Our robotics laboratory shows its work at trade fairs and lends robots to partner institutes.
We need a design for a white full-size humanoid robot on a wheeled show stand.

1. Ten a year. Aim for a build cost of €80,000 each, with no more than €10,000 of part-specific tooling in all.
2. 29 body axes and two five-finger hands.
3. Adult size: at least 1.55 m from floor to crown on its stand, and at least 750 mm from shoulder to fingertip. It must roll through a 900 by 2,000 mm door without being taken apart.
4. No more than 105 kg with the stand.
5. It holds 2 kg in each hand at full reach.
6. At fairs it waves, turns to visitors and steps on the spot, eight hours a day.
7. In the laboratory it comes off the stand and must be able to stand on one leg with the knee bent 60 degrees. Our hoist and safety rope end in two shackles with 16 mm pins.
8. Our supply cabinet gives 48 V direct current and 3.8 kW.
9. On a level floor the stand must neither tip nor stay bent when someone pushes the robot with 150 N at shoulder height.
10. There is a stop control on the robot. After a stop or a loss of supply, body and limbs keep their pose.
11. It sees people in front of it and what its hands are doing, and takes commands by wireless and by network cable.
12. Indoor use, 10 to 35 °C. The outside is smooth and free of tool marks. A damaged cover or a failed joint can be changed at the fair with hand tools.
13. The maker is a small-series machine builder with its own machining, fabrication, printing and electronics benches. It has regular suppliers for castings, mouldings, sheet work, composites, gears, springs and surface finishing.

**Design reasoning**

**What one bent leg asks**

The show itself is light work. The laboratory's one-legged stand sizes the robot. I budget 1.3 kg for the head, 9.3 for the torso, 10 for the pelvis, 13 for both arms and 22 for each leg, which makes 78 kg. With the knee bent 60 degrees, thigh and shank both lean 30 degrees, so the knee lies 380 × sin 30° = 190 mm ahead of the ankle. The 71 kg above it ask 71 × 9.81 × 0.19 = 132 N m. At the hip, trunk and free leg hang to one side: (34 × 0.155 + 22 × 0.31) × 9.81 = 119 N m about the roll axis.

The arm is milder. The load's centre is 725 mm from the shoulder, so 2 kg ask 14 N m, and the arm's own weight brings that to about 28. At the wrist the same load is 205 mm out: 4 N m, or about 5 with the hand.

**Few drives, many joints**

A drive sized for each axis alone would be lightest, but ten robots a year can't pay for that. I settle on three sizes, and stretch the largest:

- Small: 7 N m, for wrists, forearms and neck. Eight, bought whole.
- Medium: 34 N m, for shoulders, elbows and ankles. Twelve.
- Large: 83 N m, for hip yaw, hip pitch and waist. Five.
- Heavy: the large one with a 10 mm longer motor and a 100:1 gear, 150 N m, for knees and hip roll. Four.

Complete modules with brake, two encoders and a hollow shaft would save work on the other 21. At perhaps €2,500 each they would take €52,500 of the €80,000. So I build these from strain wave sets, frameless motors, crossed roller bearings and slim brakes, in turned aluminium housings. The heavy drive shares all but three of the large one's made pieces.

The pose must survive a stop, so each built drive has a spring-applied brake on its rotor. At the knee it holds 2 × 100 = 200 N m, and at the shoulder 0.6 × 100 = 60. The small actuators have none, as brakes would lengthen wrist and neck, so these sink. That breaks the brief: all eight must be bought with brakes, room for the longer drives checked in forearm, wrist and neck, and the wrist's load worked out again. The model below doesn't have these brakes yet, and they hold up its release.

**Hips, knees and ankles**

Three hip axes through one point would be easiest to control. But the pitch drive's ring, 124 mm across, and the roll hub would then want the same space. I let yaw and roll cross, and put pitch 142 mm lower.

A drive on the knee axis would need no linkage, but it would put 124 mm of diameter at the knee and more mass low on the leg. I set it 150 mm below the hip, and a 50 mm crank and a rod form a parallelogram with the shank. The ratio is 1:1 throughout. The lever leans 30 degrees forward of the straight leg, so 120 degrees of travel stay 30 degrees from dead centre at both ends. There the rod sees most: 233 N m peak / (0.05 m × sin 30°) = 9.3 kN. Its waist is 15 by 12 mm with 6.6 mm holes, so 9,300 / (8.4 × 12) = 92 MPa, under a fifth of 7075-T6's yield near 500. Fatigue at the holes is still to be worked out. The knee stays 64 mm wide over its plates.

At the ankle, two medium drives lie one above the other in the shank and push the foot through ball-ended rods. Together they pitch it, against each other they roll it. Near mid-travel, roll gets 2 × 34 × 34/38 = 61 N m. That holds 78 kg 79 mm to the side, more than the sole's 69 mm half width. Pitch is rated at 68 N m, which holds the body 89 mm ahead of the ankle. The toes reach 236 mm, so it can't rest on them.

The frames are milled from 7075, because most links carry drive seats at right angles, and castings would need patterns as well as the same machining. The torso is a box of 6061 plates: 4 mm front and back, cut by laser, with 10 mm side walls that close it against the waist's torque.

**Hands**

Each finger has a worm gear motor at the knuckle, and a link curls its tip. The worm locks itself, so a stop doesn't open the fist. At 0.3 N m and about 80 mm, four fingers press with 15 N. Rubber on both sides at a friction of 0.7 then holds 2 × 0.7 × 15 = 21 N against the load's 20. That is thin, though the locked worm resists more than the motor presses. A dropped load can hurt, so the controller clenches the fist at the motors' 0.6 N m peak, which the worms then lock: 2 × 0.7 × 30 = 42 N, twice the load.

**Skin**

More than thirty different covers rule out moulds at €10,000 of tooling. Laminated shells would need forms too, and bosses glued in. I sinter the covers in PA12, mostly with 2.5 mm walls, and bosses in one piece, then smooth and paint them. The visor alone is drawn from tinted PETG, because the head camera looks through it. A second camera sits in a chest slot and watches the hands.

**Power and leads**

A battery loses quickly. Even at a mean of 500 W, eight hours take 4 kWh, or 27 kg at 150 Wh/kg. So two 16 mm² cores trail to the cabinet. At fairs they run under a cable ramp, or visitors would trip. It must come with the robot, and isn't in the model yet. They enter on a milled bracket on the back plate, so a tug never reaches the shell. Behind it come a 100 A fuse, a contactor and the power board. A stop button on the back opens the contactor, and the computer stays on.

Leads outside the joints would snag, so most pass through the hollow shafts. Those past the knee and the ankle, and the head camera's cable, lie slack behind the covers. The waist's tube is the fullest: both legs' cores and the waist's own lead fill about a third of its 18 mm bore. Clips in the slotted hubs keep the twist off the plugs.

**Stand**

An aluminium disc 850 mm across and 8 mm thick, on eight braked castors, carries one post between the legs. The worst tipping line runs between two castors turned inward: 385 × cos 22.5° − 18 = 338 mm from the centre. I allow 5.65 kg m for outstretched arms, and 97 kg hold 9.81 × (97 × 0.338 − 5.65) = 266 N m. The push, 1.385 m up, makes 208. A steel disc 760 mm across and 8 mm thick would hold about as much, 273 N m, but would bring the whole to 113 kg, 8 too much. In aluminium that size would save 19 kg, but would leave only about 220 N m. The wider disc saves 16 kg and still passes the door. The 8 kg to spare rest on my budget and must also carry the small drives' brakes, so the first robot has to be weighed.

The post is a 35 × 3 tube. Above its foot the push bends it with 150 × 1.251 = 188 N m, and outstretched arms add 5.65 × 9.81 = 55: 243,000 / 2,225 mm³ = 109 MPa, about half the 205 MPa yield of 304. Under the foot it is 150 × 1.315 + 55 = 252 N m, half to each side. A strip of the disc as wide as the foot's flange, less two screw holes, would see 126,000 / 1,109 mm³ = 114 MPa. The robot's weight adds about 20, and 6061-T6 yields at 240. I estimate that the shoulders give 12 mm by the post and about 8 by the disc, so it will sway.

The saddle holds the pelvis, so a knee that straightens by 4 degrees alone would press its foot 380 × (cos 26° − cos 30°) = 12 mm down into the disc. On the stand the controller therefore lets no sole go below the disc's top.

**Building and mending**

Drives are built aside. The pelvis plate gets its three, then hip yokes, and is set down on four pins of the saddle and screwed there. Legs follow, then the torso box, belt, shoulders, head and torso shells, and last the arms. Each drive leaves its link as a unit once its leads and its mounting and output screws are out, and covers come off with a hex key or a screwdriver.

**Check against the brief**

- Cost and tooling: not costed, which must be done before release. Shared drives built from sets, sintered covers and the absence of moulds serve both.
- Axes and hands: met, 29 and two with five fingers.
- Height: met, 70 + 85 + 658 + 142 + 645 + 131 = 1,731 mm against 1,550.
- Reach: met, 280 + 240 + 85 + 145 + 45 + 42 = 837 mm against 750.
- Door: met, at most 860 mm over the castors' pedals against 900, and 788 over the elbows, but only with upper arms down and forearms bent forward. Arms that hang straight would touch the hip caps.
- Mass: not shown. My budget gives 78 kg of robot and 19 of stand, about 97 against 105, without the small drives' brakes. The model's pieces have to be summed and the first robot weighed.
- 2 kg at full reach: met by the arm joints (28 of 34 N m, 5 of 7). Grip is to be tested.
- Eight hours of show: to be tested for heat at 35 °C, once the drives' losses and the life of gears and twisting leads are calculated.
- One leg, knee at 60 degrees: met in torque, 132 and 119 of 150 N m. Balance is to be tested. A one-legged squat to 120 degrees, with the ankle at its 45-degree end, puts the knee 269 mm ahead of the ankle and would need about 187 N m, beyond the rating.
- Hoist: two 20 mm eyes in the back plate take the 16 mm pins, but whether the shackles can be closed through the 44 by 56 mm hatches above them is to be tested; if not, the hatches must grow. The eyes' strength when the rope catches a fall still needs a sum. The belt's front and four saddle screws come off first, since the robot can't step out of its saddle.
- Supply: met in voltage, 48 V × 80 A = 3.8 kW. Joint peaks that coincide miss it: both legs' knees and hip pitch can draw 2 × 70 = 140 A. The controller must cap the sum, or the buyer say whether the cabinet gives more for a second.
- Push: met for tipping, 208 of 266 N m, for the post and for the disc; the saddle's bending is to be calculated and tested.
- Stop control: met, the button on the back. Pose after a stop: missed at wrists, forearm yaw and neck until their drives get brakes; the other 21 axes have them.
- Sight: to be tested, after both cameras' fields of view are drawn over the hands' reach. Commands: met, Wi-Fi and a network socket on the back.
- Finish: met on the covers, smoothed and painted. Uncovered metal such as the hip frames, drives and phalanges would show its machined faces, so these must be ground and blasted before anodising, with the fits masked; the parts list doesn't say so yet.
- Repair at the fair: hand tools undo the joints, but the waist drive sits inside the saddle, and its way out without a hoist must be planned. Changing times are to be tested.

design.py (build123d, millimetres) builds the pieces and their assembly, and ends with product, the parts list, where each made piece names the folder of its shop programs. Its other words: bodies: what moves as one, the first standing still; joins: how the copies of a body hold; joints: a tree, each at 0 in the pose drawn; loops: pins that close a linkage; couples: gears, screws, belts and cables; cables: drawn only; order: each copy with the way it comes from, and how far; show: about six seconds of the product at work; yearly: how many are made in a year; spec: the ratings, loads, sizes and flows of such a product; drives: what moves each axis; tools: tool points with their payload; balances: it walks, flies, swims or balances. Part 1 of 5:

FILE: design.py
"""Full-size humanoid with 29 body axes and two five-finger hands, on its wheeled show stand.

Each link is drawn about its own joint, upright and for the left side: x outward, y backward, z up.
"""
import math
from bisect import bisect
from collections import defaultdict
from dataclasses import dataclass, replace
from functools import cache
from itertools import accumulate

from build123d import *


# ---------------------------------------------------------------- skeleton
DECK = 70  # top of the stand's disc
ANKLE_HEIGHT = 85
SHANK = 380
THIGH = 380
HIP_DROP = 142  # roll axis to pitch axis
HIP_X = 155
SHOULDER_X, SHOULDER_Z = 330, 430  # heights in the trunk count from the hip roll axes
NECK_Y, NECK_Z = 15, 645
UPPER_ARM = 280
FOREARM = 240
WRIST = 85  # pitch axis to roll axis
KNUCKLES = 145

RANGES = {"hip yaw": (-15, 30), "hip roll": (-20, 30), "hip pitch": (-30, 80), "knee": (0, 120), "ankle pitch": (-20, 45), "ankle roll": (-20, 20),
          "waist": (-45, 45), "neck yaw": (-60, 60), "neck pitch": (-30, 30), "shoulder pitch": (-50, 170), "shoulder roll": (-10, 110),
          "arm yaw": (-90, 90), "elbow": (0, 125), "forearm yaw": (-90, 90), "wrist pitch": (-40, 40), "wrist roll": (-40, 40), "finger": (0, 95), "thumb": (0, 75)}
CROUCH = 30  # thigh and shank both lean so far
ARM_POSE = {"right": {"shoulder pitch": 57, "shoulder roll": 10, "arm yaw": -83, "elbow": 43, "forearm yaw": 22, "wrist pitch": 3, "wrist roll": 10, "finger": 5},
            "left": {"shoulder pitch": 65, "shoulder roll": 15, "arm yaw": -80, "elbow": 33, "forearm yaw": -60, "wrist pitch": 35, "wrist roll": -30, "finger": 38}}
THUMB_ON_FIST = 22  # so far the thumb comes in beside the closed fingers
PELVIS_Z = DECK + ANKLE_HEIGHT + (SHANK + THIGH) * math.cos(math.radians(CROUCH)) + HIP_DROP

# ---------------------------------------------------------------- screws and fits
PITCH = {2: 0.4, 2.5: 0.45, 3: 0.5, 4: 0.7, 5: 0.8, 6: 1, 8: 1.25}
CLEAR = {2: 2.4, 2.5: 2.9, 3: 3.4, 4: 4.5, 5: 5.5, 6: 6.6, 8: 9}
HEAD = {2: 3.8, 2.5: 4.5, 3: 5.5, 4: 7, 5: 8.5, 6: 10, 8: 13}  # ISO 4762
KEY = {2: 1.5, 2.5: 2, 3: 2.5, 4: 3, 5: 4, 6: 5, 8: 6}
SUNK = {2: 4.4, 2.5: 5.2, 3: 6.2, 4: 7.5, 5: 9.5, 6: 11}  # counterbores
LENGTHS = (6, 8, 10, 12, 16, 20, 22, 25, 30, 35, 40, 45, 50, 55, 60, 70)
TAPPING, TAPPING_HEAD, TAPPING_PILOT = 3.5, 7, 2.7  # ISO 7049, into nylon
PRESS = 0.02
TIGHT = 0.03  # the knee's pins, in reamed holes
SHRINK = 0.05  # the wave generator on the rotor shaft
SLIP = 0.04
LEAD_IN = 0.4


# ---------------------------------------------------------------- board sockets
@dataclass(frozen=True)
class Socket:
    """A latching socket with two round power contacts and four signal pins, drawn with its plug. Its size and its coding rib admit only its own plug."""
    name: str
    width: float
    height: float
    depth: float
    plug: float  # stands so far out of it
    pins: float  # between the power pins
    hole: float  # for each of them
    rib: float  # off the middle
    amps: int
    contact: float  # diameter


BUS_SOCKET = Socket("Bus socket", 22, 8.4, 17, 10, 14, 2.8, 0, 40, 3.5)  # XT60 contacts, for cores of 6 mm2
ARM_SOCKET = Socket("Arm socket", 15, 5.6, 14, 8, 9.5, 1.7, 1, 15, 2)  # XT30 contacts, for cores to 1.5 mm2
SUPPLY_SOCKET = Socket("Supply socket", 36, 15, 26, 16, 22, 6, 0, 110, 7)  # AS150 contacts, for cores of 16 mm2
RESISTOR_SOCKET = replace(BUS_SOCKET, name="Resistor socket", rib=3)
CONVERTER_SOCKET = replace(ARM_SOCKET, name="Converter socket", rib=-1)
LOGIC_SOCKET = replace(ARM_SOCKET, name="Logic socket", rib=-3)  # 12 V
STOP_SOCKET = replace(ARM_SOCKET, name="Stop socket", rib=3)
SOCKETS = (BUS_SOCKET, ARM_SOCKET, SUPPLY_SOCKET, RESISTOR_SOCKET, CONVERTER_SOCKET, LOGIC_SOCKET, STOP_SOCKET)


# ---------------------------------------------------------------- joint drives
@dataclass(frozen=True)
class Flange:
    """The two faces by which a drive is bolted between two links. The housing's face is z = 0, and the output looks along +z."""
    tag: str
    d: float
    length: float
    plate: float  # thickness of the links' plates
    pilot: float
    opening: float
    mount_circle: float
    output: float
    output_circle: float
    screw: float
    count: int
    dowel: float
    dowel_radius: float
    way: float  # cable bore
    rated: float
    peak: float
    speed: float


@dataclass(frozen=True)
class Drive(Flange):
    """A drive built from parts: strain wave set, frameless motor, brake, two encoders and a driver board."""
    ratio: int
    roller: tuple  # crossed roller bearing: bore, outside, width
    spigot: float  # the seat's share of that bearing's bore
    seat: float  # thickness of the flexspline's seat
    spline: tuple  # circular spline: outside, pitch circle, width
    cup: float  # length of the set
    boss: tuple  # flexspline's boss: outside, bore, thickness, screw circle
    pins: tuple  # three dowels through flange, seat and boss: diameter, length, circle
    tie: tuple  # tie screws: size, circle
    ball: tuple  # rotor bearings: bore, outside, width
    motor: tuple  # outside, stator bore, rotor bore, stack, overhang of the windings
    barrel: float  # outside of the motor housing
    shield: tuple  # spigot, flange
    brake: tuple  # outside, length, screw size, screw circle
    board: tuple  # outside, gap to the brake
    leads: tuple  # the motor's leads: thickness, their holes in the shield and in the board, circle of their pads
    tube: tuple  # outside of the lip seal and of the bush in which the cable tube runs
    encoders: tuple  # output ring: outside, radius of its sensor; rotor ring: bore, outside, pole pairs
    sockets: tuple  # on the board's back, each with its angle and the radius of its middle: the one that faces the rim, then those that face the tube
    amps: float  # in a phase, at the rated torque
    stretch: float = 0  # so much longer than the drive whose other pieces it shares

    def piece(self, name):
        return f"{name} {LARGE.tag if self.stretch and name not in STRETCHED else self.tag}"

    @property
    def levels(self):
        """Heights of the faces along the axis, from the output back."""
        z = {"roller": PILOT_HEIGHT - self.roller[2]}
        z["cup"] = z["roller"] - self.seat
        z["spline back"] = z["cup"] - self.cup
        z["spline"] = z["spline back"] + self.spline[2]
        z["front ball"] = z["spline back"] - 2
        z["wall"] = z["front ball"] - self.ball[2]
        z["front shoulder"] = z["wall"] - WAVE_SPRING
        z["stack"] = z["wall"] - 0.5 - self.motor[4]
        z["stack back"] = z["stack"] - self.motor[3]
        z["shield"] = z["stack back"] - self.motor[4] - 0.5
        z["barrel end"] = z["shield"] - self.shield[0]
        z["brake"] = z["barrel end"] - self.shield[1]
        z["rear ball"] = z["brake"] + 1 + self.ball[2]
        z["brake back"] = z["brake"] - self.brake[1]
        z["board"] = z["brake back"] - self.board[1]
        z["cover"] = z["board"] - BOARD
        return z


PILOT_HEIGHT = 2
RUNNING_GAP = 1  # between the plates of two links
HUB_RECESS = 1.5
BOARD = 1.6
COVER_WALL = 2
CLAMP_GAP = 0.2  # stays open beside the output bearing's outer ring, so that the screws clamp the ring
SEAT_GAP = 0.05  # beside its inner ring: the screws shut it, and so spring the seat onto the ring
WAVE_SPRING = 1  # fitted height; it preloads the rotor's bearings, of which the front one floats and the rear one locates
SHAFT_GROOVE, SHAFT_FLAT = (0.7, 0.6), 0.5  # width and depth for the retaining ring; depth of the two flats that turn the brake's hub
TUBE_WALL = 0.975  # after turning; the anodise builds the journal up by 0.025
RING_GAPS, POLE_PAIR = (1.3, 2), 4  # from the board to the output's and to the rotor's encoder ring; length of the latter's pole pairs
GAP_PAD, GAP_PAD_ROOM, COVER_PLATE = (28, 10, 2), 1.6, 3  # the large drive's bridge is cooled through three pads and an aluminium cover
LIP_SEAL, TUBE_BUSH = 3, 8  # lengths
TUBE_STOP, RING_STOP = 1.5, 0.4  # lips of the output flange and of the encoder ring, against the cable tube's ends
CATCH_GROOVE, BARB, CATCH_ANGLES, CATCH_WIDTH = (2.5, 0.9), 0.7, (30, 150, 270), 12  # the medium cover snaps behind the end shield; groove: width, depth
BRAKE_SCREW_ANGLE = 45
LARGE = Drive("L", 124, 106, 12, 90, 79, 106, 70, 46, 6, 6, 4, 30, 18, 83, 213, 330, ratio=80, roller=(60, 90, 13), spigot=4, seat=4, spline=(110, 81.3, 9), cup=22,
              boss=(50, 26, 7, 38), pins=(5, 24, 33), tie=(5, 100), ball=(30, 42, 7), motor=(85, 63, 51, 13, 5.5), barrel=109, shield=(2, 4), brake=(80, 13, 3, 72), board=(104, 6), leads=(2.2, 10, 1.8, 87),
              tube=(24, 23), encoders=(34, 13.5, 40, 49, 35), sockets=((BUS_SOCKET, 0, 32.5), (BUS_SOCKET, 270, 31.5), (ARM_SOCKET, 90, 28)), amps=15)
MEDIUM = Drive("M", 80, 79, 8, 65, 56, 72.5, 48, 32, 4, 6, 3, 20, 12, 34, 57, 228, ratio=100, roller=(40, 65, 10), spigot=3, seat=3, spline=(70, 50.8, 6), cup=14,
               boss=(34, 18, 5, 26), pins=(3, 16, 23), tie=(3, 64), ball=(20, 27, 4), motor=(50, 35, 26, 14, 4), barrel=71, shield=(1.5, 2.5), brake=(50, 9, 2.5, 45), board=(68, 6), leads=(1.2, 8.5, 1.1, 55.5),
               tube=(17, 16), encoders=(30, 11.25, 32, 39, 28), sockets=((ARM_SOCKET, 0, 16.5), (ARM_SOCKET, 270, 25.5)), amps=4.6)
STRETCH = 10
HEAVY = replace(LARGE, tag="H", length=LARGE.length + STRETCH, rated=150, peak=233, speed=264, ratio=100, motor=(*LARGE.motor[:3], LARGE.motor[3] + STRETCH, LARGE.motor[4]), amps=22, stretch=STRETCH)
STRETCHED = ("Motor housing", "Rotor shaft", "Cable tube", "Stator", "Rotor", "Circular spline", "Flexspline", "Wave generator")
PHASE_ANGLES, BRAKE_ANGLES, BRAKE_LEAD = (226, 142, 90), (195, 202), 0.9  # where the leads meet the board
BUSH_WALL, BUSH_RIM = 1, 1.2  # of the bushes that line the cable ways
SMALL = Flange("S", 46, 46, 6, 33, 30, 40, 28, 19, 3, 4, 0, 0, 8, 7, 11, 300)
SMALL_SOCKETS = (12, 17)  # radii of the small drive's inner and outer socket
SUPPLY_CORE, LEG_CORE = 7, 4.2  # thickness of single cores of 16 and of 6 mm2
WAIST_LEAD, ARM_LEAD, THIN_LEAD = 4, 3, 2.5  # of leads with four signal cores and a pair of 1.5, 0.75 and 0.5 mm2
SIGNAL_LEAD, FINGER_LEAD = 3, 0.6  # the former runs beside a leg's two cores
CLIPS = {"L": (LEG_CORE, 6), "M": (ARM_LEAD, 2.5), "S": (THIN_LEAD, 2)}  # in a hub's slot: the lead, and how deep its middle lies
CLIP_LENGTH = 6

# ---------------------------------------------------------------- where the drives sit: SEAT on the link that holds the housing, HUB on the one that the output turns
X, Y, Z = Vector(1, 0, 0), Vector(0, 1, 0), Vector(0, 0, 1)
PELVIS_TOP = 89
ROLL_Y = 66
HIP_FACE = 45
THIGH_FACE = HIP_FACE - LARGE.plate - RUNNING_GAP
KNEE_DRIVE = 150  # below the hip
SHANK_FACE = 10
ANKLE_DRIVES = (150, 234)  # below the knee
TORSO_SIDE = 182
SHOULDER_FACE, SHOULDER_RIB = 36, 8
ARM_TOP = 70
ARM_FACE = 41
FOREARM_TOP = 68
FOREARM_FACE = 24
UPPER_ARM_GIRDER, FOREARM_GIRDER = ((6, 18, -220), (20, 4)), ((6, 15, -212), (14, 3))  # ribs and flanges
RIB_GAP = 6.5  # half the room for the shells' bosses between the ribs
WRIST_FACE = 18
NECK_FACE = 480

HIP_YAW_SEAT = Plane((HIP_X, 0, PELVIS_TOP), -X, -Z)
HIP_YAW_HUB = Plane((0, 0, PELVIS_TOP), Y, -Z)
HIP_ROLL_SEAT = Plane((0, ROLL_Y, 0), Z, -Y)
HIP_ROLL_HUB = Plane((0, ROLL_Y, 0), -Z, -Y)
HIP_PITCH_SEAT = Plane((HIP_FACE, 0, -HIP_DROP), Z, -X)
HIP_PITCH_HUB = Plane((HIP_FACE, 0, 0), -Z, -X)
KNEE_SEAT = Plane((THIGH_FACE, 0, -KNEE_DRIVE), -Z, -X)
ANKLE_SEATS = [Plane((0, SHANK_FACE, -depth), way, Y) for depth, way in zip(ANKLE_DRIVES, (Z, -Z))]
WAIST_SEAT = Plane((0, 0, PELVIS_TOP - LARGE.plate), -X, Z)
SHOULDER_PITCH_SEAT = Plane((TORSO_SIDE, 0, SHOULDER_Z), -Z, X)
SHOULDER_PITCH_HUB = Plane((TORSO_SIDE - SHOULDER_X, 0, 0), Y, X)
SHOULDER_ROLL_SEAT = Plane((0, SHOULDER_FACE, 0), -X, Y)
SHOULDER_ROLL_HUB = Plane((0, SHOULDER_FACE, 0), -Z, Y)
ARM_YAW_SEAT = Plane((0, 0, -ARM_TOP), -X, Z)
ARM_YAW_HUB = Plane((0, 0, -ARM_TOP), Y, Z)
ELBOW_SEAT = Plane((ARM_FACE, 0, -UPPER_ARM), Z, X)
ELBOW_HUB = Plane((ARM_FACE, 0, 0), -Z, X)
FOREARM_YAW_SEAT = Plane((0, 0, -FOREARM_TOP), -X, Z)
FOREARM_YAW_HUB = Plane((0, 0, -FOREARM_TOP), X, Z)
WRIST_PITCH_SEAT = Plane((FOREARM_FACE, 0, -FOREARM), Z, X)
WRIST_PITCH_HUB = Plane((FOREARM_FACE, 0, 0), -Z, X)
WRIST_ROLL_SEAT = Plane((0, WRIST_FACE, -WRIST), Z, Y)
WRIST_ROLL_HUB = Plane((0, WRIST_FACE, 0), -Z, Y)
NECK_YAW_SEAT = Plane((0, NECK_Y, NECK_FACE), Y, Z)
NECK_YAW_HUB = Plane((0, 0, NECK_FACE - NECK_Z), X, Z)
NECK_PITCH_SEAT = Plane((FOREARM_FACE, 0, 0), -Z, X)
NECK_PITCH_HUB = Plane((FOREARM_FACE, 0, 0), -Y, X)

# ---------------------------------------------------------------- leg mechanism
KNEE_CRANK = 50
KNEE_LEVER = 30  # the shank's lever leans so far forward of the straight leg
KNEE_BEARING = (17, 35, 10)  # 7003
KNEE_TONGUE = 19  # half width
KNEE_ROD = 12  # thickness
KNEE_SLOT = 12  # floor of the slot in which the rod swings
CRANK_EYE = 17
CRANK_PIN, CRANK_BUSH, CRANK_SPIGOT = 25, 28, (16, 3.2)  # a screw draws the pin's shoulder onto the crank; spigot: diameter, length
CRANK_WELL, CRANK_THREAD = (15, 4.5), 14  # for that screw's head, and the depth of its thread
ROD_PIN = 12
ROD_BUSH = 14
CHEEK_SCREWS = [(0, -238), (0, -280), (0, -320)]
CHEEK_DOWELS = [(0, -255), (0, -303)]
CHEEK_DOWEL = 5
HIP_WAY, THIGH_WAY = (0, -51), (32, -222)
KNEE_BLOCK_SCREWS = [(x, z) for x in (-10, 10) for z in (-68, -98)]
FORK_SCREWS = [(x, z) for x in (-14, 14) for z in (62, 80)]  # above the ankle
ANKLE_CRANK = 38
ANKLE_RODS = (238, 154)
BALL, BALL_WIDTH, BALL_COLLAR, ROD_END_SHANK, ROD_END_FREE = 18, 18, 16, 42, 26
ROD_END_THREAD, ANKLE_ROD, LOCK_NUT = 8, 12, (13, 4)
HEEL_PIN = (34, 42)  # the rods' lower balls: to each side of the ankle and behind it
CROSS = (18, 19, 11)  # half sizes
ANKLE_PIN, ANKLE_BUSH, ANKLE_CHEEK = 8, 10, 8
PITCH_PIN, PITCH_BUSH, PITCH_PIN_HOLE = 14, 16, 8.5  # pin and block: the roll pin passes through the pitch pin, and keeps it in
SHANK_RIB = (5, 30, -272)  # thickness, height, lower end
PAD, SOLE, SENSOR_HEIGHT, SENSOR, FOOT_BASE = 4, 10, 22, 70, 8
SOLE_TOP = PAD + SOLE - ANKLE_HEIGHT
SENSOR_SCREWS = [(x, y) for x in (-25, 25) for y in (-11, 11)]
SOLE_OUTLINE = [(16, 52, 43), (-16, 52, 43), (-24, -110, 45), (-14, -184, 52), (14, -184, 52), (24, -110, 45)]

# ---------------------------------------------------------------- trunk and hand mechanism
PELVIS_EDGE = 68
PELVIS_WAY = (74, -24)
SADDLE_SCREWS = (-20, 20)
REST_PINS, REST_PIN = (-28, 28), (8, 16)  # the pelvis plate is set down on them
TORSO_FLOOR = 205
TORSO_DEPTH = 45  # half the room between the front and the back plate
TORSO_PLATE = 4
PILLAR = (78, 66, 110, 94)  # tube outside and inside, flange, screw circle
TORSO_SCREWS = {5: [(x, TORSO_FLOOR + 6) for x in (-55, 0, 55)],
                4: [(s * (TORSO_SIDE + 4), SHOULDER_Z + z) for s in (1, -1) for z in (-30, 30)],
                3: [(x, NECK_FACE + 3) for x in (-32, 32)]}
SIDE_WALL, SIDE_WALL_X, SIDE_WALL_TOP = 10, 84, 355  # they close the torso's box against the waist's torque
SIDE_WALL_SCREWS = [(s * SIDE_WALL_X, z) for s in (1, -1) for z in range(250, 341, 30)]
SIDE_WALL_FEET = [(s * SIDE_WALL_X, y) for s in (1, -1) for y in (-25, 25)]
HOIST_EYE, HOIST_HOLE, HOIST_HATCH = (116, 481), 20, (44, 56)  # two eyes of the back plate for hoist and safety rope, and the openings over them
COMPUTER, COMPUTER_Z = (150, 110, 52), 305
COMPUTER_SCREWS = [(x, y) for x in (-60, 60) for y in (-40, 40)]
POWER_BOARD, POWER_BOARD_Z, SPACER = (176, 96), 394, 6
POWER_BOARD_SCREWS = [(x, y) for x in (-83, 83) for y in (-14, 14)] + [(-18, 20), (30, 20), (0, -20)]  # the inner ones back the fuses and the sockets
POWER_SOCKETS = {"supply": (-58, -1), "right leg": (-24, -1), "waist": (0, -1), "left leg": (24, -1), "converter": (45, -1), "resistor": (67, -1),
                 "fans": (-54, 1), "right arm": (-32, 1), "stop": (-11, 1), "neck": (11, 1), "left arm": (32, 1), "computer": (54, 1)}  # x, and the lower or the upper edge
SOCKET_OF = {"supply": SUPPLY_SOCKET, "resistor": RESISTOR_SOCKET, "converter": CONVERTER_SOCKET, "stop": STOP_SOCKET, **dict.fromkeys(("fans", "computer"), LOGIC_SOCKET),
             **dict.fromkeys(("right leg", "left leg"), BUS_SOCKET), **dict.fromkeys(("waist", "right arm", "left arm", "neck"), ARM_SOCKET)}
BLADE_FUSES, FUSE_PEG = ("right leg", "left leg", "resistor"), (-7, 20, 2.4)  # their holders' pegs: from the socket, and diameter
LEAD_WINDOW = (70, 24, 320)  # in the back plate, for the leads of legs and waist: width, height, place
INLET_Z, INLET_FACE, INLET_THREAD = 256, 112, 30
INLET_BRACKET, INLET_WEB, INLET_LEG = (44, 64), 4, 8  # it takes the pull of the trailing leads to the back plate: width, height
INLET_SCREWS = [(x, INLET_Z + way * (INLET_BRACKET[1] - INLET_LEG) / 2) for x in (-14, 14) for way in (1, -1)]
BACK_UNITS = {"Main fuse": ((-50, 252), X, (40, 22, 22)), "Contactor": ((-122, 252), Z, (44, 48, 44)), "Converter": ((54, 276), Z, (52, 40, 22))}  # place on the back plate, way of the ears, size
ANTENNA = (-30, -55, 15, 9, 50)  # on the computer's top, behind the front plate's window: place, diameter, length
RESISTOR, RESISTOR_Z = (100, 70, 20), 286  # on the left side wall
UNIT_EAR, UNIT_FOOT = 7, 3
IMU, IMU_AT = (24, 18, 12), (-78, -54)
CAMERA, CAMERA_SCREWS = (90, 25, 25), [(-22.5, 0), (22.5, 0)]
HEAD_PLATE_Y, HEAD_CAMERA_Z = -62, 12  # the camera sees 30 degrees upward under the brow
HAND_FLANGE, HAND_CIRCLE, HAND_PILOT = 40, 31.5, 20  # ISO 9409-1-31.5-4-M5 circle, with smaller screws
FINGER_PITCH = 23
PHALANX, FINGERTIP = 45, 42
FINGER_HALF = 6
LINK_ROOT, LINK_TIP = (-7.5, 4.5), (5, 6.7)  # the link's pins, from the knuckle and from the middle joint
FINGER_PIN, FINGER_PIN_LENGTH, FINGER_LINK = 3, 12, 1.5
PHALANX_BODY = 19  # length
TONGUE_HALF, TONGUE_END, TONGUE_ROOT, TONGUE_PLAY = 2.4, 3.5, (-3.5, 14, 3), 0.3  # the phalanx's tongue in the fingertip's fork; its root: from the middle joint, and radius
FINGER_SHAFT, FINGER_FLAT = 4, 1.5  # the flat lies so far from the axis
PHALANX_CHEEK = (6.4, 9.4, 12.4)  # its inner face, its outer face, and that of its hub
KNUCKLE = 6.5
TIP_OUTLINE = [(0, 0, KNUCKLE), (*LINK_TIP, 3.5), (-1, -20, 7.5), (-6, 6 - FINGERTIP, 6)]
PALM_FACE = -13
GRIP, TIP_PAD, FINGER_PAD, PALM_PAD, PALM_PAD_Z = 2, (22, 9), (12, 10), (34, 76), -115  # rubber on the gripping faces
THUMB = Plane(Location((-12, -58, -88), (-30, 0, 0)) * Rot(0, 0, -55))  # it closes toward the fingers
FINGERS = {**{name: Plane((2, (k - 1.5) * FINGER_PITCH, -KNUCKLES), X, Z) for k, name in enumerate(("index", "middle", "ring", "little"))}, "thumb": THUMB}

# ---------------------------------------------------------------- stand
STAND_Y = -20
DISC, DISC_THICKNESS = 850, 8
CASTORS, CASTOR_CIRCLE, CASTOR_WHEEL, CASTOR_TRAIL = 8, 770, 50, 18
POST, POST_WALL = 35, 3
POST_FOOT = (120, 8, 54, 64, 90)  # flange, its thickness, sleeve, height, screw circle
SADDLE, SADDLE_WIDTH, SADDLE_BOTTOM, SADDLE_TOP, SADDLE_BEND, SADDLE_VENT = 8, 75, -84, PELVIS_TOP + 12, 12, 10
SADDLE_FLARE = (20, 16)  # angle and length of the ends that lead the pelvis in

# ---------------------------------------------------------------- skin: rows of (distance along the link, from and to across it, back, front, fullness, widest line)
WALL = 2.5
SEAM = 0.6
BOSS_FLOOR = 2.5
HANGING = Plane((0, 0, 0), -Z, -Y)
RISING = Plane((0, 0, 0), Z, -Y)
FORWARD = Plane((0, 0, 0), -Y, Z)
OUTWARD = Plane((0, 0, 0), X, -Y)

HELMET = [(-86, -46, 46, -20, 122, 2.2, 50), (-56, -80, 80, -84, 140, 2.2, 10), (-15, -99, 99, -120, 149, 2.3, -10), (131, -105, 105, -131, 151, 2.25, -15)]
CROWN = 99
HELMET_WALL, VISOR = 3.2, 2
HELMET_SEAM = 74
HELMET_SCREWS = [(-24, 60), (24, 60)]
VISOR_OUTLINE = [(-24, 48), (-200, 48), (-200, -112), (-24, -24)]
JAW_LINE = [(-150, -98), (-10, -36), (60, -20), (200, -16), (200, -120), (-150, -120)]
EAR, EAR_RING, EAR_DISC, EAR_FACE = (22, 30), 45, 33, 108
NECK_SLEEVE = [(62, -140), (58, -118), (52, -90), (52, -42)]
NECK_BRIM = 80
NECK_SCREWS = [(0, -125), (0, -70)]

CREASE = 412
TORSO = [(201, -212, 212, -114, 114, 3, 0), (260, -214, 214, -124, 126, 3, 0), (340, -220, 220, -132, 140, 2.9, 0), (CREASE, -226, 226, -134, 156, 2.8, 0)]
TORSO_TOP = [TORSO[-1], (445, -218, 218, -126, 136, 2.7, 0), (478, -200, 200, -112, 110, 2.6, 0), (503, -158, 158, -98, 86, 2.4, 0), (520, -92, 92, -86, 60, 2.2, -10)]
TORSO_SEAM = 6
TORSO_SHELL_SCREWS = [(s * x, z) for s in (1, -1) for x, z in ((62, 232), (86, 460))]
CHEST_SLOT, CHEST_SLOT_Z, CHEST_CAMERA_Y = (112, 13), 396, -112
FANS, FAN, FAN_FACE = [(-60, 300), (60, 300)], (60, 15, 50), 112
STOP_Z, STOP_FACE = 455, 124
PANEL_X, PANEL_THREAD, PANEL_DEPTH = 48, 16, 28  # start button and network socket, to each side of the stop button
BELT = [(28, -170, 170, -100, 104, 3, 0), (90, -212, 212, -114, 116, 3, 0), (150, -226, 226, -118, 118, 3.2, 0), (198, -224, 224, -114, 114, 3.4, 0)]
BELT_ARCH = [(66, 20), (84, 70), (112, 120), (150, 152), (200, 165), (260, 165)]
BELT_SCREWS = [(-52, PELVIS_TOP - 6), (52, PELVIS_TOP - 6)]

HIP_BARREL = (56, -85, 40)  # radius, front, back
HIP_BARREL_SCREWS = [(-18, 0), (18, 0)]
HIP_CAP = (70, 52, 110)  # radius, and from and to behind the drive's face
HIP_CAP_SCREWS = 60  # behind that face, in the motor housing
HIP_DRUM = (54, 76)
HIP_DRUM_SCREWS = [(-38, -14), (38, -14)]
THIGH_SKIN = [(-66, -80, 40, -52, 52, 2.6, 0), (0, -83, 62, -80, 82, 2.8, 0), (90, -84, 82, -86, 92, 2.8, 0), (170, -77, 84, -82, 90, 2.8, 0), (260, -63, 68, -66, 80, 2.8, 0), (340, -54, 54, -58, 68, 3, 0), (THIGH + 62, -50, 50, -60, 62, 3.4, 0)]
THIGH_BULGE = [(24, -80, 80, -330, -77, 2.2, -KNEE_DRIVE), (84, -73, 73, -268, -79, 2.2, -KNEE_DRIVE), (151, -64, 64, -222, -85, 2.2, -KNEE_DRIVE)]
THIGH_NOTCH = [(-70, 100), (-66, 10), (-48, -34), (-15, -58), (30, -55), (200, -55), (200, 100)]
ROD_SLOT = [(-15, -125), (-15, -315), (-23, -335), (-23, -460), (23, -460), (23, -335), (15, -315), (15, -125)]
THIGH_OUTER_SCREWS = [(-26, -268), (26, -268), (-38, -79), (38, -79)]
THIGH_INNER_SCREWS = [(0, -245), (0, -315)]
THIGH_VENT_X, THIGH_VENTS = 118, range(-185, -114, 10)  # behind the knee drive's cover
SHIN_SKIN = [(-84, -26, 26, -20, 100, 2.4, 40), (-40, -50, 50, -50, 100, 2.4, 10), (40, -66, 66, -66, 90, (2.6, 3.5), -4), (150, -64, 64, -76, 81, (3.2, 3.4), -4), (234, -61, 61, -67, 79, (3.2, 3.6), -4), (290, -57, 57, -56, 70, (3.2, 4), -4), (350, -60, 60, -58, 62, (2.6, 4), -4)]
SHIN_SEAM = -4
SHIN_SCREWS = {"front": [(-28, -106), (28, -106), (-33, -278), (33, -278)], "back": [(0, -192), (0, -282)]}
VENT, SHIN_VENTS = (30, 4), (-150, -160, -170, -214, -224, -234, -244, -254)  # in the calf
KNEE_ROOM = [(-72, -30), (-82, 0), (-84, 100), (100, 100), (100, -150), (20, -72)]
ANKLE_DOME = 80
SHOE = [(-94, -57, 57, -120, -40, 3, -84), (0, -62, 62, -120, -34, 3, -84), (70, -66, 66, -120, -18, 2.8, -84), (125, -68, 68, -120, -22, 2.8, -84), (235, -66, 66, -120, -34, 2.8, -84)]
SHOE_SCREWS, TONGUE_SCREW = [(0, -105), (-30, 68), (30, 68)], (0, -10)
TONGUE_GAP, TONGUE_LUG = 2, 22  # the shoe stands on the sole and the tongue on a lug of the foot bracket: no load passes round the force sensor

ARM_BARREL = 46
SHOULDER_NECK = [(-128, -43, 43, -51, 51, 3, 0), (-70, -41, 41, -51, 48, 3, 0), (-10, -42, 42, -51, 45, 3, 0)]
SHOULDER_CAP_SCREWS = [(-75, 36), (-110, 36)]
SHOULDER_CUFF = [(-48, -50, 50, -60, 58, 7, 0), (20, -50, 52, -60, 58, 6, 0), (61, -47, 58, -58, 53, 3.6, 0)]
CUFF_SCREWS = [(-15, -40), (15, -40)]
UPPER_ARM_SKIN = [(63, -46, 60, -51, 51, 2.8, 0), (150, -46, 60, -49, 49, 2.8, 0), (225, -44, 60, -45, 45, 3.3, 0), (272, -40, 57, -41, 41, 3.6, 0)]
UPPER_ARM_SCREWS = {"outer": [(0, -100), (0, -200)], "inner": [(0, -165), (0, -222)]}
ARM_VENTS = (-110, -120, -130, -140, -184, -194, -204)  # on the arm's underside
ELBOW_CAP_SCREWS = [(-12, -38), (12, -38)]
FOREARM_SKIN = [(63, -42, 54, -44, 44, 2.6, 0), (110, -42, 50, -44, 44, 2.5, 0), (185, -34, 42, -37, 37, 2.6, 0), (262, -31, 41, -35, 35, 3, 0)]
FOREARM_SCREWS = {"outer": [(0, -95), (0, -175)], "inner": [(0, -135), (0, -190)]}
WRIST_CAP = 28
HAND_BACK = [(42, -22, 19, -28, 28, 3, 0), (80, -22, 21, -46, 46, 3.2, 0), (120, -20, 20, -52, 52, 3.6, 0), (146, -18, 17, -51, 51, 4, 0)]
HAND_BACK_SCREWS = [(-13, -66), (13, -66), (0, -122)]


# ================================================================ features
UP = (Align.CENTER, Align.CENTER, Align.MIN)
DOWN = (Align.CENTER, Align.CENTER, Align.MAX)
CENTRE = [(0, 0)]
FAR = 400


def polar(radius, angle):
    return radius * math.cos(math.radians(angle)), radius * math.sin(math.radians(angle))


def circle_of(diameter, count, start=None):
    """Even places on a circle; without start they straddle the x axis."""
    return [polar(diameter / 2, (180 / count if start is None else start) + k * 360 / count) for k in range(count)]


def face_x(x, out=1):
    """The face at x that looks along +x or -x."""
    return Plane((x, 0, 0), out * Y, out * X)


def face_y(y, out=1):
    return Plane((0, y, 0), -out * X, out * Y)


def face_z(z, out=1):
    return Plane((0, 0, z), X, out * Z)


def spots(plane, points):
    """Places on a face. Points on face_x are (y, z), on face_y (x, z), on face_z (x, y)."""
    across = [axis for axis in (X, Y, Z) if abs(axis.dot(plane.z_dir)) < 0.5]
    return [Plane(plane.origin + across[0] * u + across[1] * v, plane.x_dir, plane.z_dir) for u, v in points]


def around(plane, points, z=0, out=1):
    """Places in a seat's own coordinates, z above it."""
    return [Plane(plane.from_local_coords((u, v, z)), plane.x_dir, plane.z_dir * out) for u, v in points]


def bore(places, d, depth):
    with Locations(*[place.location for place in places]):
        Cylinder(d / 2, depth, align=DOWN, mode=Mode.SUBTRACT)


def tapped(places, size, depth=None):
    """Blind threads, drilled three pitches deeper."""
    depth = depth or 2.5 * size
    bore(places, size, depth)
    bore(places, round(size - PITCH[size], 1), depth + 3 * PITCH[size])


def recess(places, d, depth):
    """A seat with its lead-in."""
    bore(places, d, depth)
    with Locations(*[place.location for place in places]):
        Cone(d / 2, d / 2 + LEAD_IN, LEAD_IN, align=DOWN, mode=Mode.SUBTRACT)


def outline(corners):
    """The face inside a band laid round (x, y, radius) corners; a negative radius is a hollow corner, none a sharp one."""
    corners = [(*c, 0)[:3] for c in corners]
    if sum(a[0] * b[1] - b[0] * a[1] for a, b in zip(corners, corners[1:] + corners[:1])) < 0:
        corners.reverse()
    runs = []
    for (x0, y0, r0), (x1, y1, r1) in zip(corners, corners[1:] + corners[:1]):
        heading = math.atan2(y1 - y0, x1 - x0) + math.asin((r0 - r1) / math.hypot(x1 - x0, y1 - y0))
        normal = Vector(math.sin(heading), -math.cos(heading))
        runs.append((Vector(x0, y0) + normal * r0, Vector(x1, y1) + normal * r1, Vector(math.cos(heading), math.sin(heading))))
    edges = []
    for (start, end, heading), following in zip(runs, runs[1:] + runs[:1]):
        edges.append(Edge.make_line(start, end))
        if (following[0] - end).length > 1e-6:
            edges.append(Edge.make_tangent_arc(end, heading, following[0]))
    return Face(Wire(edges))


def both_sides(corners):
    """An outline's corners on the +x side, followed by their mirror images."""
    return corners + [(-x, *rest) for x, *rest in reversed(corners) if x]


def prism(axis, start, end, corners):
    """An outline drawn along X (corners are y, z), Y (x, z) or Z (x, y)."""
    plane = {"X": Plane.YZ.offset(start), "Y": Plane.XZ.offset(-start), "Z": Plane.XY.offset(start)}[axis]
    return Solid.extrude(plane * outline(corners), {"X": X, "Y": Y, "Z": Z}[axis] * (end - start))


def slab(axis, start, end, corners, mode=Mode.ADD):
    add(prism(axis, start, end, corners), mode=mode)


def box_outline(width, height, radius, x=0, y=0):
    return [(x + i * (width / 2 - radius), y + j * (height / 2 - radius), radius) for i, j in ((1, 1), (-1, 1), (-1, -1), (1, -1))]


def steps(*rings):
    """Points of a turned profile from (diameter, from z, to z) lengths, in order round it."""
    return [point for d, z0, z1 in rings for point in ((d / 2, z0), (d / 2, z1))]


def turned(points, edge=LEAD_IN, mode=Mode.ADD):
    """Revolves (radius, z) points about Z, with the square outside corners broken."""
    corners = [Vector(r, 0, z) for r, z in points]
    ring = list(zip(corners[-1:] + corners[:-1], corners, corners[1:] + corners[:1]))
    sense = sum(a.cross(b).Y for a, b, _ in ring)
    profile = []
    for before, here, after in ring:
        a, b = before - here, after - here
        square = abs(a.dot(b)) < 1e-6 and b.cross(a).Y * sense > 0 and here.X > 0 and min(a.length, b.length) > 2.4 * edge > 0
        profile += [here + a.normalized() * edge, here + b.normalized() * edge] if square else [here]
    revolve(Face(Wire.make_polygon(profile)), Axis.Z, mode=mode)


def ring(bore_d, outside, z0, z1, edge=0.3):
    with BuildPart() as part:
        turned(steps((outside, z0, z1), (bore_d, z1, z0)), edge)
    return part.part


def mirrored(shape, about=Plane.YZ):
    with BuildPart() as part:
        add(mirror(shape, about, mode=Mode.PRIVATE))
    return part.part


def seat_span(drive):
    return 0, drive.plate


def hub_span(drive):
    return drive.plate + RUNNING_GAP, 2 * drive.plate + RUNNING_GAP


def output_face(drive):
    return hub_span(drive)[0] + HUB_RECESS


def draw_back(drive):
    """How far a drive goes back until its output and dowel are clear of the link's ring."""
    return output_face(drive) + 2 * drive.dowel + 0.5


def span(plane, heights):
    """Where heights above a seat lie along the link's own axis."""
    sign = sum(plane.z_dir)
    return sorted(plane.origin.dot(plane.z_dir) * sign + sign * h for h in heights)


def drive_seat(seat, drive, lead_in=True):
    """The ring that carries a drive's housing: centred by the bearing's outer ring, which it clamps."""
    holes = circle_of(drive.mount_circle, drive.count)
    (recess if lead_in else bore)(around(seat, CENTRE, 0, -1), drive.pilot, PILOT_HEIGHT)
    bore(around(seat, CENTRE, drive.plate), drive.opening, drive.plate)
    bore(around(seat, holes, drive.plate), CLEAR[drive.screw], drive.plate)
    bore(around(seat, holes, drive.plate), SUNK[drive.screw], drive.screw + 0.2)


def slot_width(drive):
    return 13.6 if drive is LARGE else drive.screw + 2.4


def drive_hub(hub, drive, sunk=False, slot=0):
    """The hub that a drive's output turns: pilot, screws, dowel, cable bore and a slot that leads the cable down the link."""
    front, back = hub_span(drive)
    holes = circle_of(drive.output_circle, drive.count)
    recess(around(hub, CENTRE, front, -1), drive.output + SLIP, HUB_RECESS)
    bore(around(hub, CENTRE, back), drive.way + 1, drive.plate)
    bore(around(hub, holes, back), CLEAR[drive.screw], drive.plate)
    if sunk:
        bore(around(hub, holes, back), SUNK[drive.screw], drive.screw + 0.2)
    if drive.dowel:
        bore(around(hub, [(-drive.dowel_radius, 0)], back), drive.dowel + 0.03, drive.plate)
    if slot:
        half = slot_width(drive) / 2
        add(hub * prism("Z", front, back, [(0, 0, half), (slot, 0, half)]), mode=Mode.SUBTRACT)


# ================================================================ lofts
def section(x, y0, y1, z0, z1, n, mid):
    """The outline across X at x: y0 to y1 wide at height mid, z0 to z1 high. n: 2 an ellipse, 3 full, 6 nearly square, above and below."""
    y, half, edges = (y0 + y1) / 2, (y1 - y0) / 2, []
    for high, power in zip((z1 - mid, z0 - mid), n):
        turns = [k * math.pi / 400 for k in range(401)]
        rise = [abs(math.sin(t)) ** (2 / power) if 0 < k < 400 else 0 for k, t in enumerate(turns)]
        fine = [(y + half * math.copysign(abs(math.cos(t)) ** (2 / power), math.cos(t)), mid + high * r) for t, r in zip(turns, rise)]
        run = [0, *accumulate(math.dist(a, b) for a, b in zip(fine, fine[1:]))]
        marks = [(bisect(run, s := run[-1] * k / 12) - 1, s) for k in range(1, 12)]
        points = [fine[0], *([u + (v - u) * (s - run[i]) / (run[i + 1] - run[i]) for u, v in zip(fine[i], fine[i + 1])] for i, s in marks), fine[-1]]
        ways = [Vector(0, 0, way * math.copysign(run[-1] / 12, high)) for way in (1, -1)]
        edges.append(Edge.make_spline([Vector(x, *p) for p in points], ways, parameters=list(range(13)), scale=False))
    return Wire(edges)


def rounded(s, depth, how):
    """Rows that close the end s over depth: a "dome", a barrel about "y" or "z", or "flat" with an edge of that radius."""
    x, y0, y1, z0, z1, n, mid = s
    y, out = (y0 + y1) / 2, []
    for f in (0.12, 0.2, 0.3, 0.4, 0.5, 0.6, 0.7, 0.8, 0.87, 0.93, 0.97, 0.99, 1):
        fy, fz = {"dome": (f, f), "y": (1, f), "z": (f, 1), "flat": (1, 1)}[how]
        edge = abs(depth) * (1 - f) * (how == "flat")
        out.append((x + depth * (1 - math.sqrt(1 - f * f)), y + (y0 - y) * fy + edge, y + (y1 - y) * fy - edge, mid + (z0 - mid) * fz + edge, mid + (z1 - mid) * fz - edge, n, mid))
    return out


def even(rows):
    """Rows at even steps, on curves that pass through the given ones and never overshoot them."""
    flat = [(*r[:5], *(r[5] if isinstance(r[5], tuple) else (r[5], r[5])), r[6]) for r in rows]
    gaps = [math.hypot(b[0] - a[0], max(abs(v - u) for u, v in zip(a[1:5], b[1:5]))) for a, b in zip(flat, flat[1:])]
    rates = [[(v - u) / h for u, v in zip(a, b)] for a, b, h in zip(flat, flat[1:], gaps)]
    slopes = [rates[0], *([2 * p * q / (p + q) if p * q > 0 else 0 for p, q in zip(a, b)] for a, b in zip(rates, rates[1:])), rates[-1]]
    out, count = [], min(max(round(sum(gaps) / 15), 16), 36)
    for i in range(count):
        s, k = i * sum(gaps) / (count - 1), 0
        while k < len(gaps) - 1 and s > gaps[k]:
            s, k = s - gaps[k], k + 1
        t, h = s / gaps[k], gaps[k]
        r = [(1 + 2 * t) * (1 - t) ** 2 * a + t * (1 - t) ** 2 * h * p + t * t * (3 - 2 * t) * b + t * t * (t - 1) * h * q for a, b, p, q in zip(flat[k], flat[k + 1], slopes[k], slopes[k + 1])]
        out.append((*r[:5], (r[5], r[6]), r[7]))
    return out


def body(rows, at, wall=0.0, start=None, end=None, past=1.0):
    """A smooth solid through rows, or with wall the room inside it, which runs past an open end. start, end: (depth, how) closes that end."""
    if wall:
        near = [(rows[max(k - 1, 0)], rows[min(k + 1, len(rows) - 1)]) for k in range(len(rows))]
        rows = [(r[0], *(r[i] + wall * math.hypot(1, (b[i] - a[i]) / (b[0] - a[0])) * (1 if i % 2 else -1) for i in range(1, 5)), *r[5:]) for r, (a, b) in zip(rows, near)]
    for way, how in ((1, start), (-1, end)):
        first, rest = (rows[0], rows[1:]) if way > 0 else (rows[-1], rows[-2::-1])
        first = (first[0] + way * (wall if how else -past * bool(wall)), *first[1:])
        rows = ((rounded(first, way * max(how[0] - wall, 1), how[1]) if how else [first]) + list(rest))[::way]
    return Solid.make_loft([at * section(*r) for r in even(rows)])


def rod(place, d, start, end):
    return Solid.make_cylinder(d / 2, end - start, place.offset(start))


def barrel(place, radius, start, end, edge):
    """A cylinder along the place's z whose far rim is rounded."""
    solid = rod(place, 2 * radius, start, end)
    return solid.fillet(edge, [solid.edges().filter_by(GeomType.CIRCLE).sort_by(Axis(place.origin, place.z_dir))[-1]])


def hollow(outer, room, places=(), size=3, blind=()):
    """A shell: the outer body less its room. At each place a boss stands on the frame, with a screw well from outside; blind bosses take a screw from within."""
    posts = [rod(p, SUNK[size] + 4.5, 0, FAR / 2) for p in places] + [rod(p, 3 * TAPPING, 0, FAR / 2) for p in blind]
    wells = [rod(p, CLEAR[size], -1, BOSS_FLOOR + 1).fuse(rod(p, SUNK[size] + 1, BOSS_FLOOR, FAR / 2)) for p in places] + [rod(p, TAPPING_PILOT, -1, 14) for p in blind]
    shell = outer.cut(room.cut(*posts) if posts else room)
    return shell.cut(*wells) if wells else shell


def piece_of(shell, cut=None, bosses=()):
    """The shell, or what lies in front of the plane cut, less half a seam; its bosses may reach across the seam."""
    if cut:
        side = Solid.make_box(4 * FAR, 4 * FAR, 2 * FAR, Plane(cut.from_local_coords((-2 * FAR, -2 * FAR, SEAM / 2)), cut.x_dir, cut.z_dir))
        shell = shell.intersect(side.fuse(*[rod(place, 13, -1, FAR / 2) for place in bosses]) if bosses else side)
    with BuildPart() as part:
        add(max(shell.solids(), key=lambda solid: solid.volume), clean=False)
    return part.part


# ================================================================ joint drives: made pieces
def tie_holes(drive):
    return circle_of(drive.tie[1], 6, 0)


def boss_holes(drive):
    return circle_of(drive.boss[3], 6, 0)


def pin_holes(drive):
    return circle_of(drive.pins[2], 3, 30)


def pin_end(drive):
    """The dowels end flush with the back of the flexspline's boss."""
    return drive.levels["cup"] - drive.boss[2]


def board_holes(drive):
    return circle_of(drive.brake[3], 3)


def brake_holes(drive):
    return circle_of(drive.brake[3], 3, BRAKE_SCREW_ANGLE)


def brake_screw(drive):
    """Height of the head's seat, and length, of the screws that hold the brake on the end shield."""
    length = 12 if drive is MEDIUM else 16
    return drive.levels["shield"] - 0.4 - length, length


def phase_pads(drive):
    return [polar(drive.leads[3] / 2, angle) for angle in PHASE_ANGLES]


def brake_pads(drive):
    return [polar(drive.brake[0] / 2 - 1.5, angle) for angle in BRAKE_ANGLES]


def socket_places(seat, drive):
    """On the board's back, with x out of the mouth."""
    places = []
    for k, (_, angle, radius) in enumerate(drive.sockets):
        outward = seat.x_dir * polar(1, angle)[0] + seat.y_dir * polar(1, angle)[1]
        places.append(Plane(seat.origin + outward * radius + seat.z_dir * drive.levels["cover"], -outward if k else outward, -seat.z_dir))
    return places


def gap_pad_places(seat, drive):
    """On the board's back, under each phase's two transistors and its shunt."""
    return [Plane(seat.location * Rot(0, 0, angle) * Location((drive.leads[3] / 2, 4, drive.levels["cover"]), (180, 0, 90))) for angle in PHASE_ANGLES]


def hip_cap_posts(outside=LARGE.barrel + 2 * COVER_WALL):
    return [Plane((0, way * outside / 2, -HIP_CAP_SCREWS), X, way * Y) for way in (1, -1)]


def gear_housing(drive):
    z, spline, size = drive.levels, drive.spline[0], drive.tie[0]
    end, neck = z["spline back"] + 2, -3.4 * drive.screw
    with BuildPart() as part:
        turned(steps((drive.d, -CLAMP_GAP, neck), (drive.d - 4, neck, end), (spline + 2.4, end, end + 1.9), (spline + SLIP / 2, end + 1.9, z["spline"]),
                     (drive.opening + 1, z["spline"], z["roller"]) if drive is MEDIUM else (drive.spline[1] + 4, z["spline"], z["roller"]), (drive.pilot, z["roller"], -CLAMP_GAP)))
        tapped(around(Plane.XY, circle_of(drive.mount_circle, drive.count)), drive.screw, 2.2 * drive.screw)
        tapped(around(Plane.XY, tie_holes(drive), z["spline"], -1), size, 2.3 * size)
    return part.part


def output_flange(drive):
    z, top, size = drive.levels, output_face(drive), drive.screw
    end = z["roller"] + drive.spigot + SEAT_GAP
    with BuildPart() as part:
        turned(steps((drive.output, top, PILOT_HEIGHT), (drive.roller[0] - 0.01, PILOT_HEIGHT, end), (drive.way + 2.5, end, top - TUBE_STOP), (drive.way, top - TUBE_STOP, top)))
        tapped(around(Plane.XY, circle_of(drive.output_circle, drive.count), top), drive.screw)
        bore(around(Plane.XY, boss_holes(drive), top), CLEAR[size], top - end)
        bore(around(Plane.XY, boss_holes(drive), top), SUNK[size], top - hub_screw(drive)[0])
        bore(around(Plane.XY, [(-drive.dowel_radius, 0)], top), drive.dowel - PRESS, drive.dowel + 2.5)
        bore(around(Plane.XY, pin_holes(drive), end, -1), drive.pins[0] - PRESS, pin_end(drive) + drive.pins[1] + 0.5 - end)
    return part.part


def hub_screw(drive):
    """Height of the head's seat, and length, of the screws that draw flange, inner ring, seat and flexspline together; the dowels between them carry the peak torque."""
    length = 20 if drive is MEDIUM else 25
    return drive.levels["cup"] - drive.boss[2] + 0.5 + length, length


def spline_seat(drive):
    z, bore_d = drive.levels, drive.roller[0]
    top, end = z["roller"] + drive.spigot, z["cup"] - 3
    with BuildPart() as part:
        turned(steps((bore_d - 0.01, top, z["roller"]), (bore_d + 7, z["roller"], z["cup"]), (drive.boss[1] - SLIP / 2, z["cup"], end), (drive.way + 2, end, top)))
        bore(around(Plane.XY, boss_holes(drive), top), CLEAR[drive.screw], top - end)
        bore(around(Plane.XY, pin_holes(drive), top), drive.pins[0] + 0.01, top - end)
    return part.part


def tube_ends(drive):
    return drive.levels["board"] + RING_GAPS[0] + RING_STOP, output_face(drive) - TUBE_STOP


def cable_tube(drive):
    return ring(drive.way, drive.way + 2 * TUBE_WALL, *tube_ends(drive), 0.2)


def motor_housing(drive):
    z, spline, stator, ball = drive.levels, drive.spline[0], drive.motor[0], drive.ball[1]
    front, neck, wall, groove = z["spline back"] + 1.9, z["spline back"] - 4, z["spline back"] - 0.8, z["barrel end"] + CATCH_GROOVE[0]
    outside = [(drive.barrel, neck, groove), (drive.barrel - 2 * CATCH_GROOVE[1], groove, z["barrel end"])] if drive is MEDIUM else [(drive.barrel, neck, z["barrel end"])]
    with BuildPart() as part:
        turned(steps((drive.d - 4, front, neck), *outside, (stator + SLIP, z["barrel end"], z["stack"]),
                     (stator - 2.4, z["stack"], z["wall"]), (ball + 0.01, z["wall"], z["front ball"]), (ball - 2.4, z["front ball"], wall), (drive.spline[1] + 3, wall, z["spline back"]),
                     (spline + SLIP / 2, z["spline back"], front)))
        bore(around(Plane.XY, tie_holes(drive), z["spline back"]), CLEAR[drive.tie[0]], FAR / 4)
        if drive is LARGE:
            tapped(hip_cap_posts(drive.barrel), 3)
    return part.part


def shaft_ends(drive):
    return drive.levels["brake back"] - 2, drive.levels["spline"] - 0.5


def shaft_groove(drive):
    """Behind the rear bearing: diameter, front flank, rear flank."""
    front = drive.levels["rear ball"] - drive.ball[2]
    return drive.ball[0] - 2 * SHAFT_GROOVE[1], front, front - SHAFT_GROOVE[0]


def shaft_flats(drive, play=0):
    """What two flats take off a journal."""
    (end, _), top = shaft_ends(drive), shaft_groove(drive)[2]
    return [prism("Z", end, top, box_outline(drive.ball[0], 2, 0, 0, way * (drive.ball[0] / 2 - SHAFT_FLAT + play + 1))) for way in (1, -1)]


def rotor_shaft(drive):
    z, journal, drum, (seal, bush) = drive.levels, drive.ball[0], drive.motor[2], drive.tube
    (end, front), shoulder, collar, groove = shaft_ends(drive), z["front shoulder"], z["stack"] + 2, shaft_groove(drive)
    with BuildPart() as part:
        turned(steps((journal + 0.01, front, shoulder), (journal + 2.4, shoulder, shoulder - 0.6), (drum + 2, shoulder - 0.6, collar), (drum - SLIP, collar, z["stack back"] - 2),
                     (journal + 2.4, z["stack back"] - 2, z["rear ball"]), (journal + 0.01, z["rear ball"], groove[1]), groove, (journal - SLIP, groove[2], end),
                     (bush, end, end + TUBE_BUSH), (drive.way + 3, end + TUBE_BUSH, front - LIP_SEAL), (seal, front - LIP_SEAL, front)), 0.3)
        add(shaft_flats(drive), mode=Mode.SUBTRACT)
    return part.part

def end_shield(drive):
    """The rear bearing's outer ring lies between its lip and the brake's pilot, and so takes the gear's thrust both ways."""
    z, ball = drive.levels, drive.ball[1]
    lip = z["rear ball"] + 1
    with BuildPart() as part:
        turned(steps((ball + 6, lip, z["shield"]), (drive.motor[0], z["shield"], z["barrel end"]), (drive.barrel, z["barrel end"], z["brake"]),
                     (ball + 0.01, z["brake"], z["rear ball"]), (ball - 2.4, z["rear ball"], lip)), 0.3)
        bore(around(Plane.XY, tie_holes(drive), z["barrel end"]), CLEAR[drive.tie[0]], FAR / 4)
        bore(around(Plane.XY, brake_holes(drive), z["shield"]), drive.brake[2], FAR / 4)
        bore(around(Plane.XY, [polar(drive.brake[0] / 2 - 0.5, angle) for angle in PHASE_ANGLES], z["shield"]), drive.leads[1], FAR / 4)  # for the motor's leads
    return part.part


def driver_board(drive):
    with BuildPart() as part:
        with BuildSketch():
            Circle(drive.board[0] / 2)
            Circle(drive.way / 2 + 1, mode=Mode.SUBTRACT)
            with Locations(*board_holes(drive)):
                Circle(drive.brake[2] / 2 + 0.1, mode=Mode.SUBTRACT)
            for socket, angle, radius in drive.sockets:
                with PolarLocations(radius, 1, angle), GridLocations(0, socket.pins, 1, 2):
                    Circle(socket.hole / 2, mode=Mode.SUBTRACT)
            with Locations(*phase_pads(drive)):
                Circle(drive.leads[2] / 2, mode=Mode.SUBTRACT)
        extrude(amount=BOARD)
    return part.part


def socket_windows(drive):
    """Through a cover: round the tube, and round each socket with its plug. The first socket's runs out through the wall."""
    z = drive.levels
    windows = [rod(face_z(-drive.length), drive.way + 14, 0, drive.length + z["cover"])]
    for k, (socket, angle, radius) in enumerate(drive.sockets):
        start, end = (0, radius + socket.depth / 2 + 1.5) if k else (0, drive.barrel)
        windows.append(Rot(0, 0, angle) * prism("Z", -drive.length, z["cover"] if k else z["board"] + 1, box_outline(end - start, socket.width + 2, 3, (start + end) / 2)))
    return windows


def snap_cover(drive):
    """Snaps on with three catches, and carries nothing: its bosses stand round the heads of the board's screws."""
    z, size, inside = drive.levels, drive.brake[2], drive.barrel / 2 + 0.3
    end, rim, outside, edge = -drive.length, z["brake"] + 2, inside + COVER_WALL, z["barrel end"]
    tip, arc = drive.barrel / 2 - BARB, math.degrees(CATCH_WIDTH / inside)
    catch = Face(Wire.make_polygon([(r, 0, h) for r, h in ((outside, z["board"]), (outside, edge + 2.3), (inside, edge + 2.3), (tip, edge + 0.6), (tip, edge), (inside, edge), (inside, z["board"]))]))
    with BuildPart() as part:
        turned([(0, end), *steps((2 * outside, end, rim), (2 * inside, rim, end + COVER_WALL)), (0, end + COVER_WALL)], 0.8)
        for place in around(Plane.XY, board_holes(drive), end):
            add(rod(place, SUNK[size] + 3.5, 0, z["cover"] - end))
        bore(around(Plane.XY, board_holes(drive), end, -1), SUNK[size] + 0.4, 10)
        add(socket_windows(drive), mode=Mode.SUBTRACT)
        for angle in CATCH_ANGLES:  # the slits beside them let the air through
            add(Rot(0, 0, angle) * prism("Z", z["board"], rim, box_outline(12, CATCH_WIDTH + 6, 0, inside)), mode=Mode.SUBTRACT)
            revolve(Rot(0, 0, angle - arc / 2) * catch, Axis.Z, arc)
    return part.part


def cover_back(drive):
    return drive.levels["cover"] - GAP_PAD_ROOM - COVER_PLATE


def cooling_cover(drive):
    """The bridge's heat sink. The board's screws draw it onto the gap pads, and its skirt, set with heat paste, passes the heat to the motor housing."""
    z, size = drive.levels, drive.brake[2]
    end, rim = cover_back(drive), 4 - HIP_CAP_SCREWS
    with BuildPart() as part:
        add(rod(Plane.XY, drive.barrel + 2 * COVER_WALL, end, rim))
        recess([face_z(rim)], drive.barrel + 0.1, rim - z["brake"])
        bore([face_z(rim)], drive.barrel - 0.2, rim - end - COVER_PLATE)
        for place in around(Plane.XY, board_holes(drive), end):
            add(rod(place, SUNK[size] + 1, 0, z["cover"] - end))
        bore(around(Plane.XY, board_holes(drive), z["cover"]), CLEAR[size], z["cover"] - end)
        bore(around(Plane.XY, phase_pads(drive), z["cover"]), 5, z["cover"] - end)  # over the soldered ends of the motor's leads
        bore(hip_cap_posts(), CLEAR[3], 2 * COVER_WALL)
        add(socket_windows(drive), mode=Mode.SUBTRACT)
    return part.part


def cable_bush(drive):
    """Lines the cable bore of a link's plate; its rim stands on z = 0."""
    outside = drive.way + 0.8
    with BuildPart() as part:
        turned(steps((outside, HUB_RECESS + 0.2 - drive.plate, 0), (outside + 4, 0, BUSH_RIM), (outside - 2 * BUSH_WALL, BUSH_RIM, HUB_RECESS + 0.2 - drive.plate)), 0)
        fillet(part.faces().sort_by(Axis.Z)[-1].inner_wires()[0].edges(), BUSH_WALL)
    return part.part
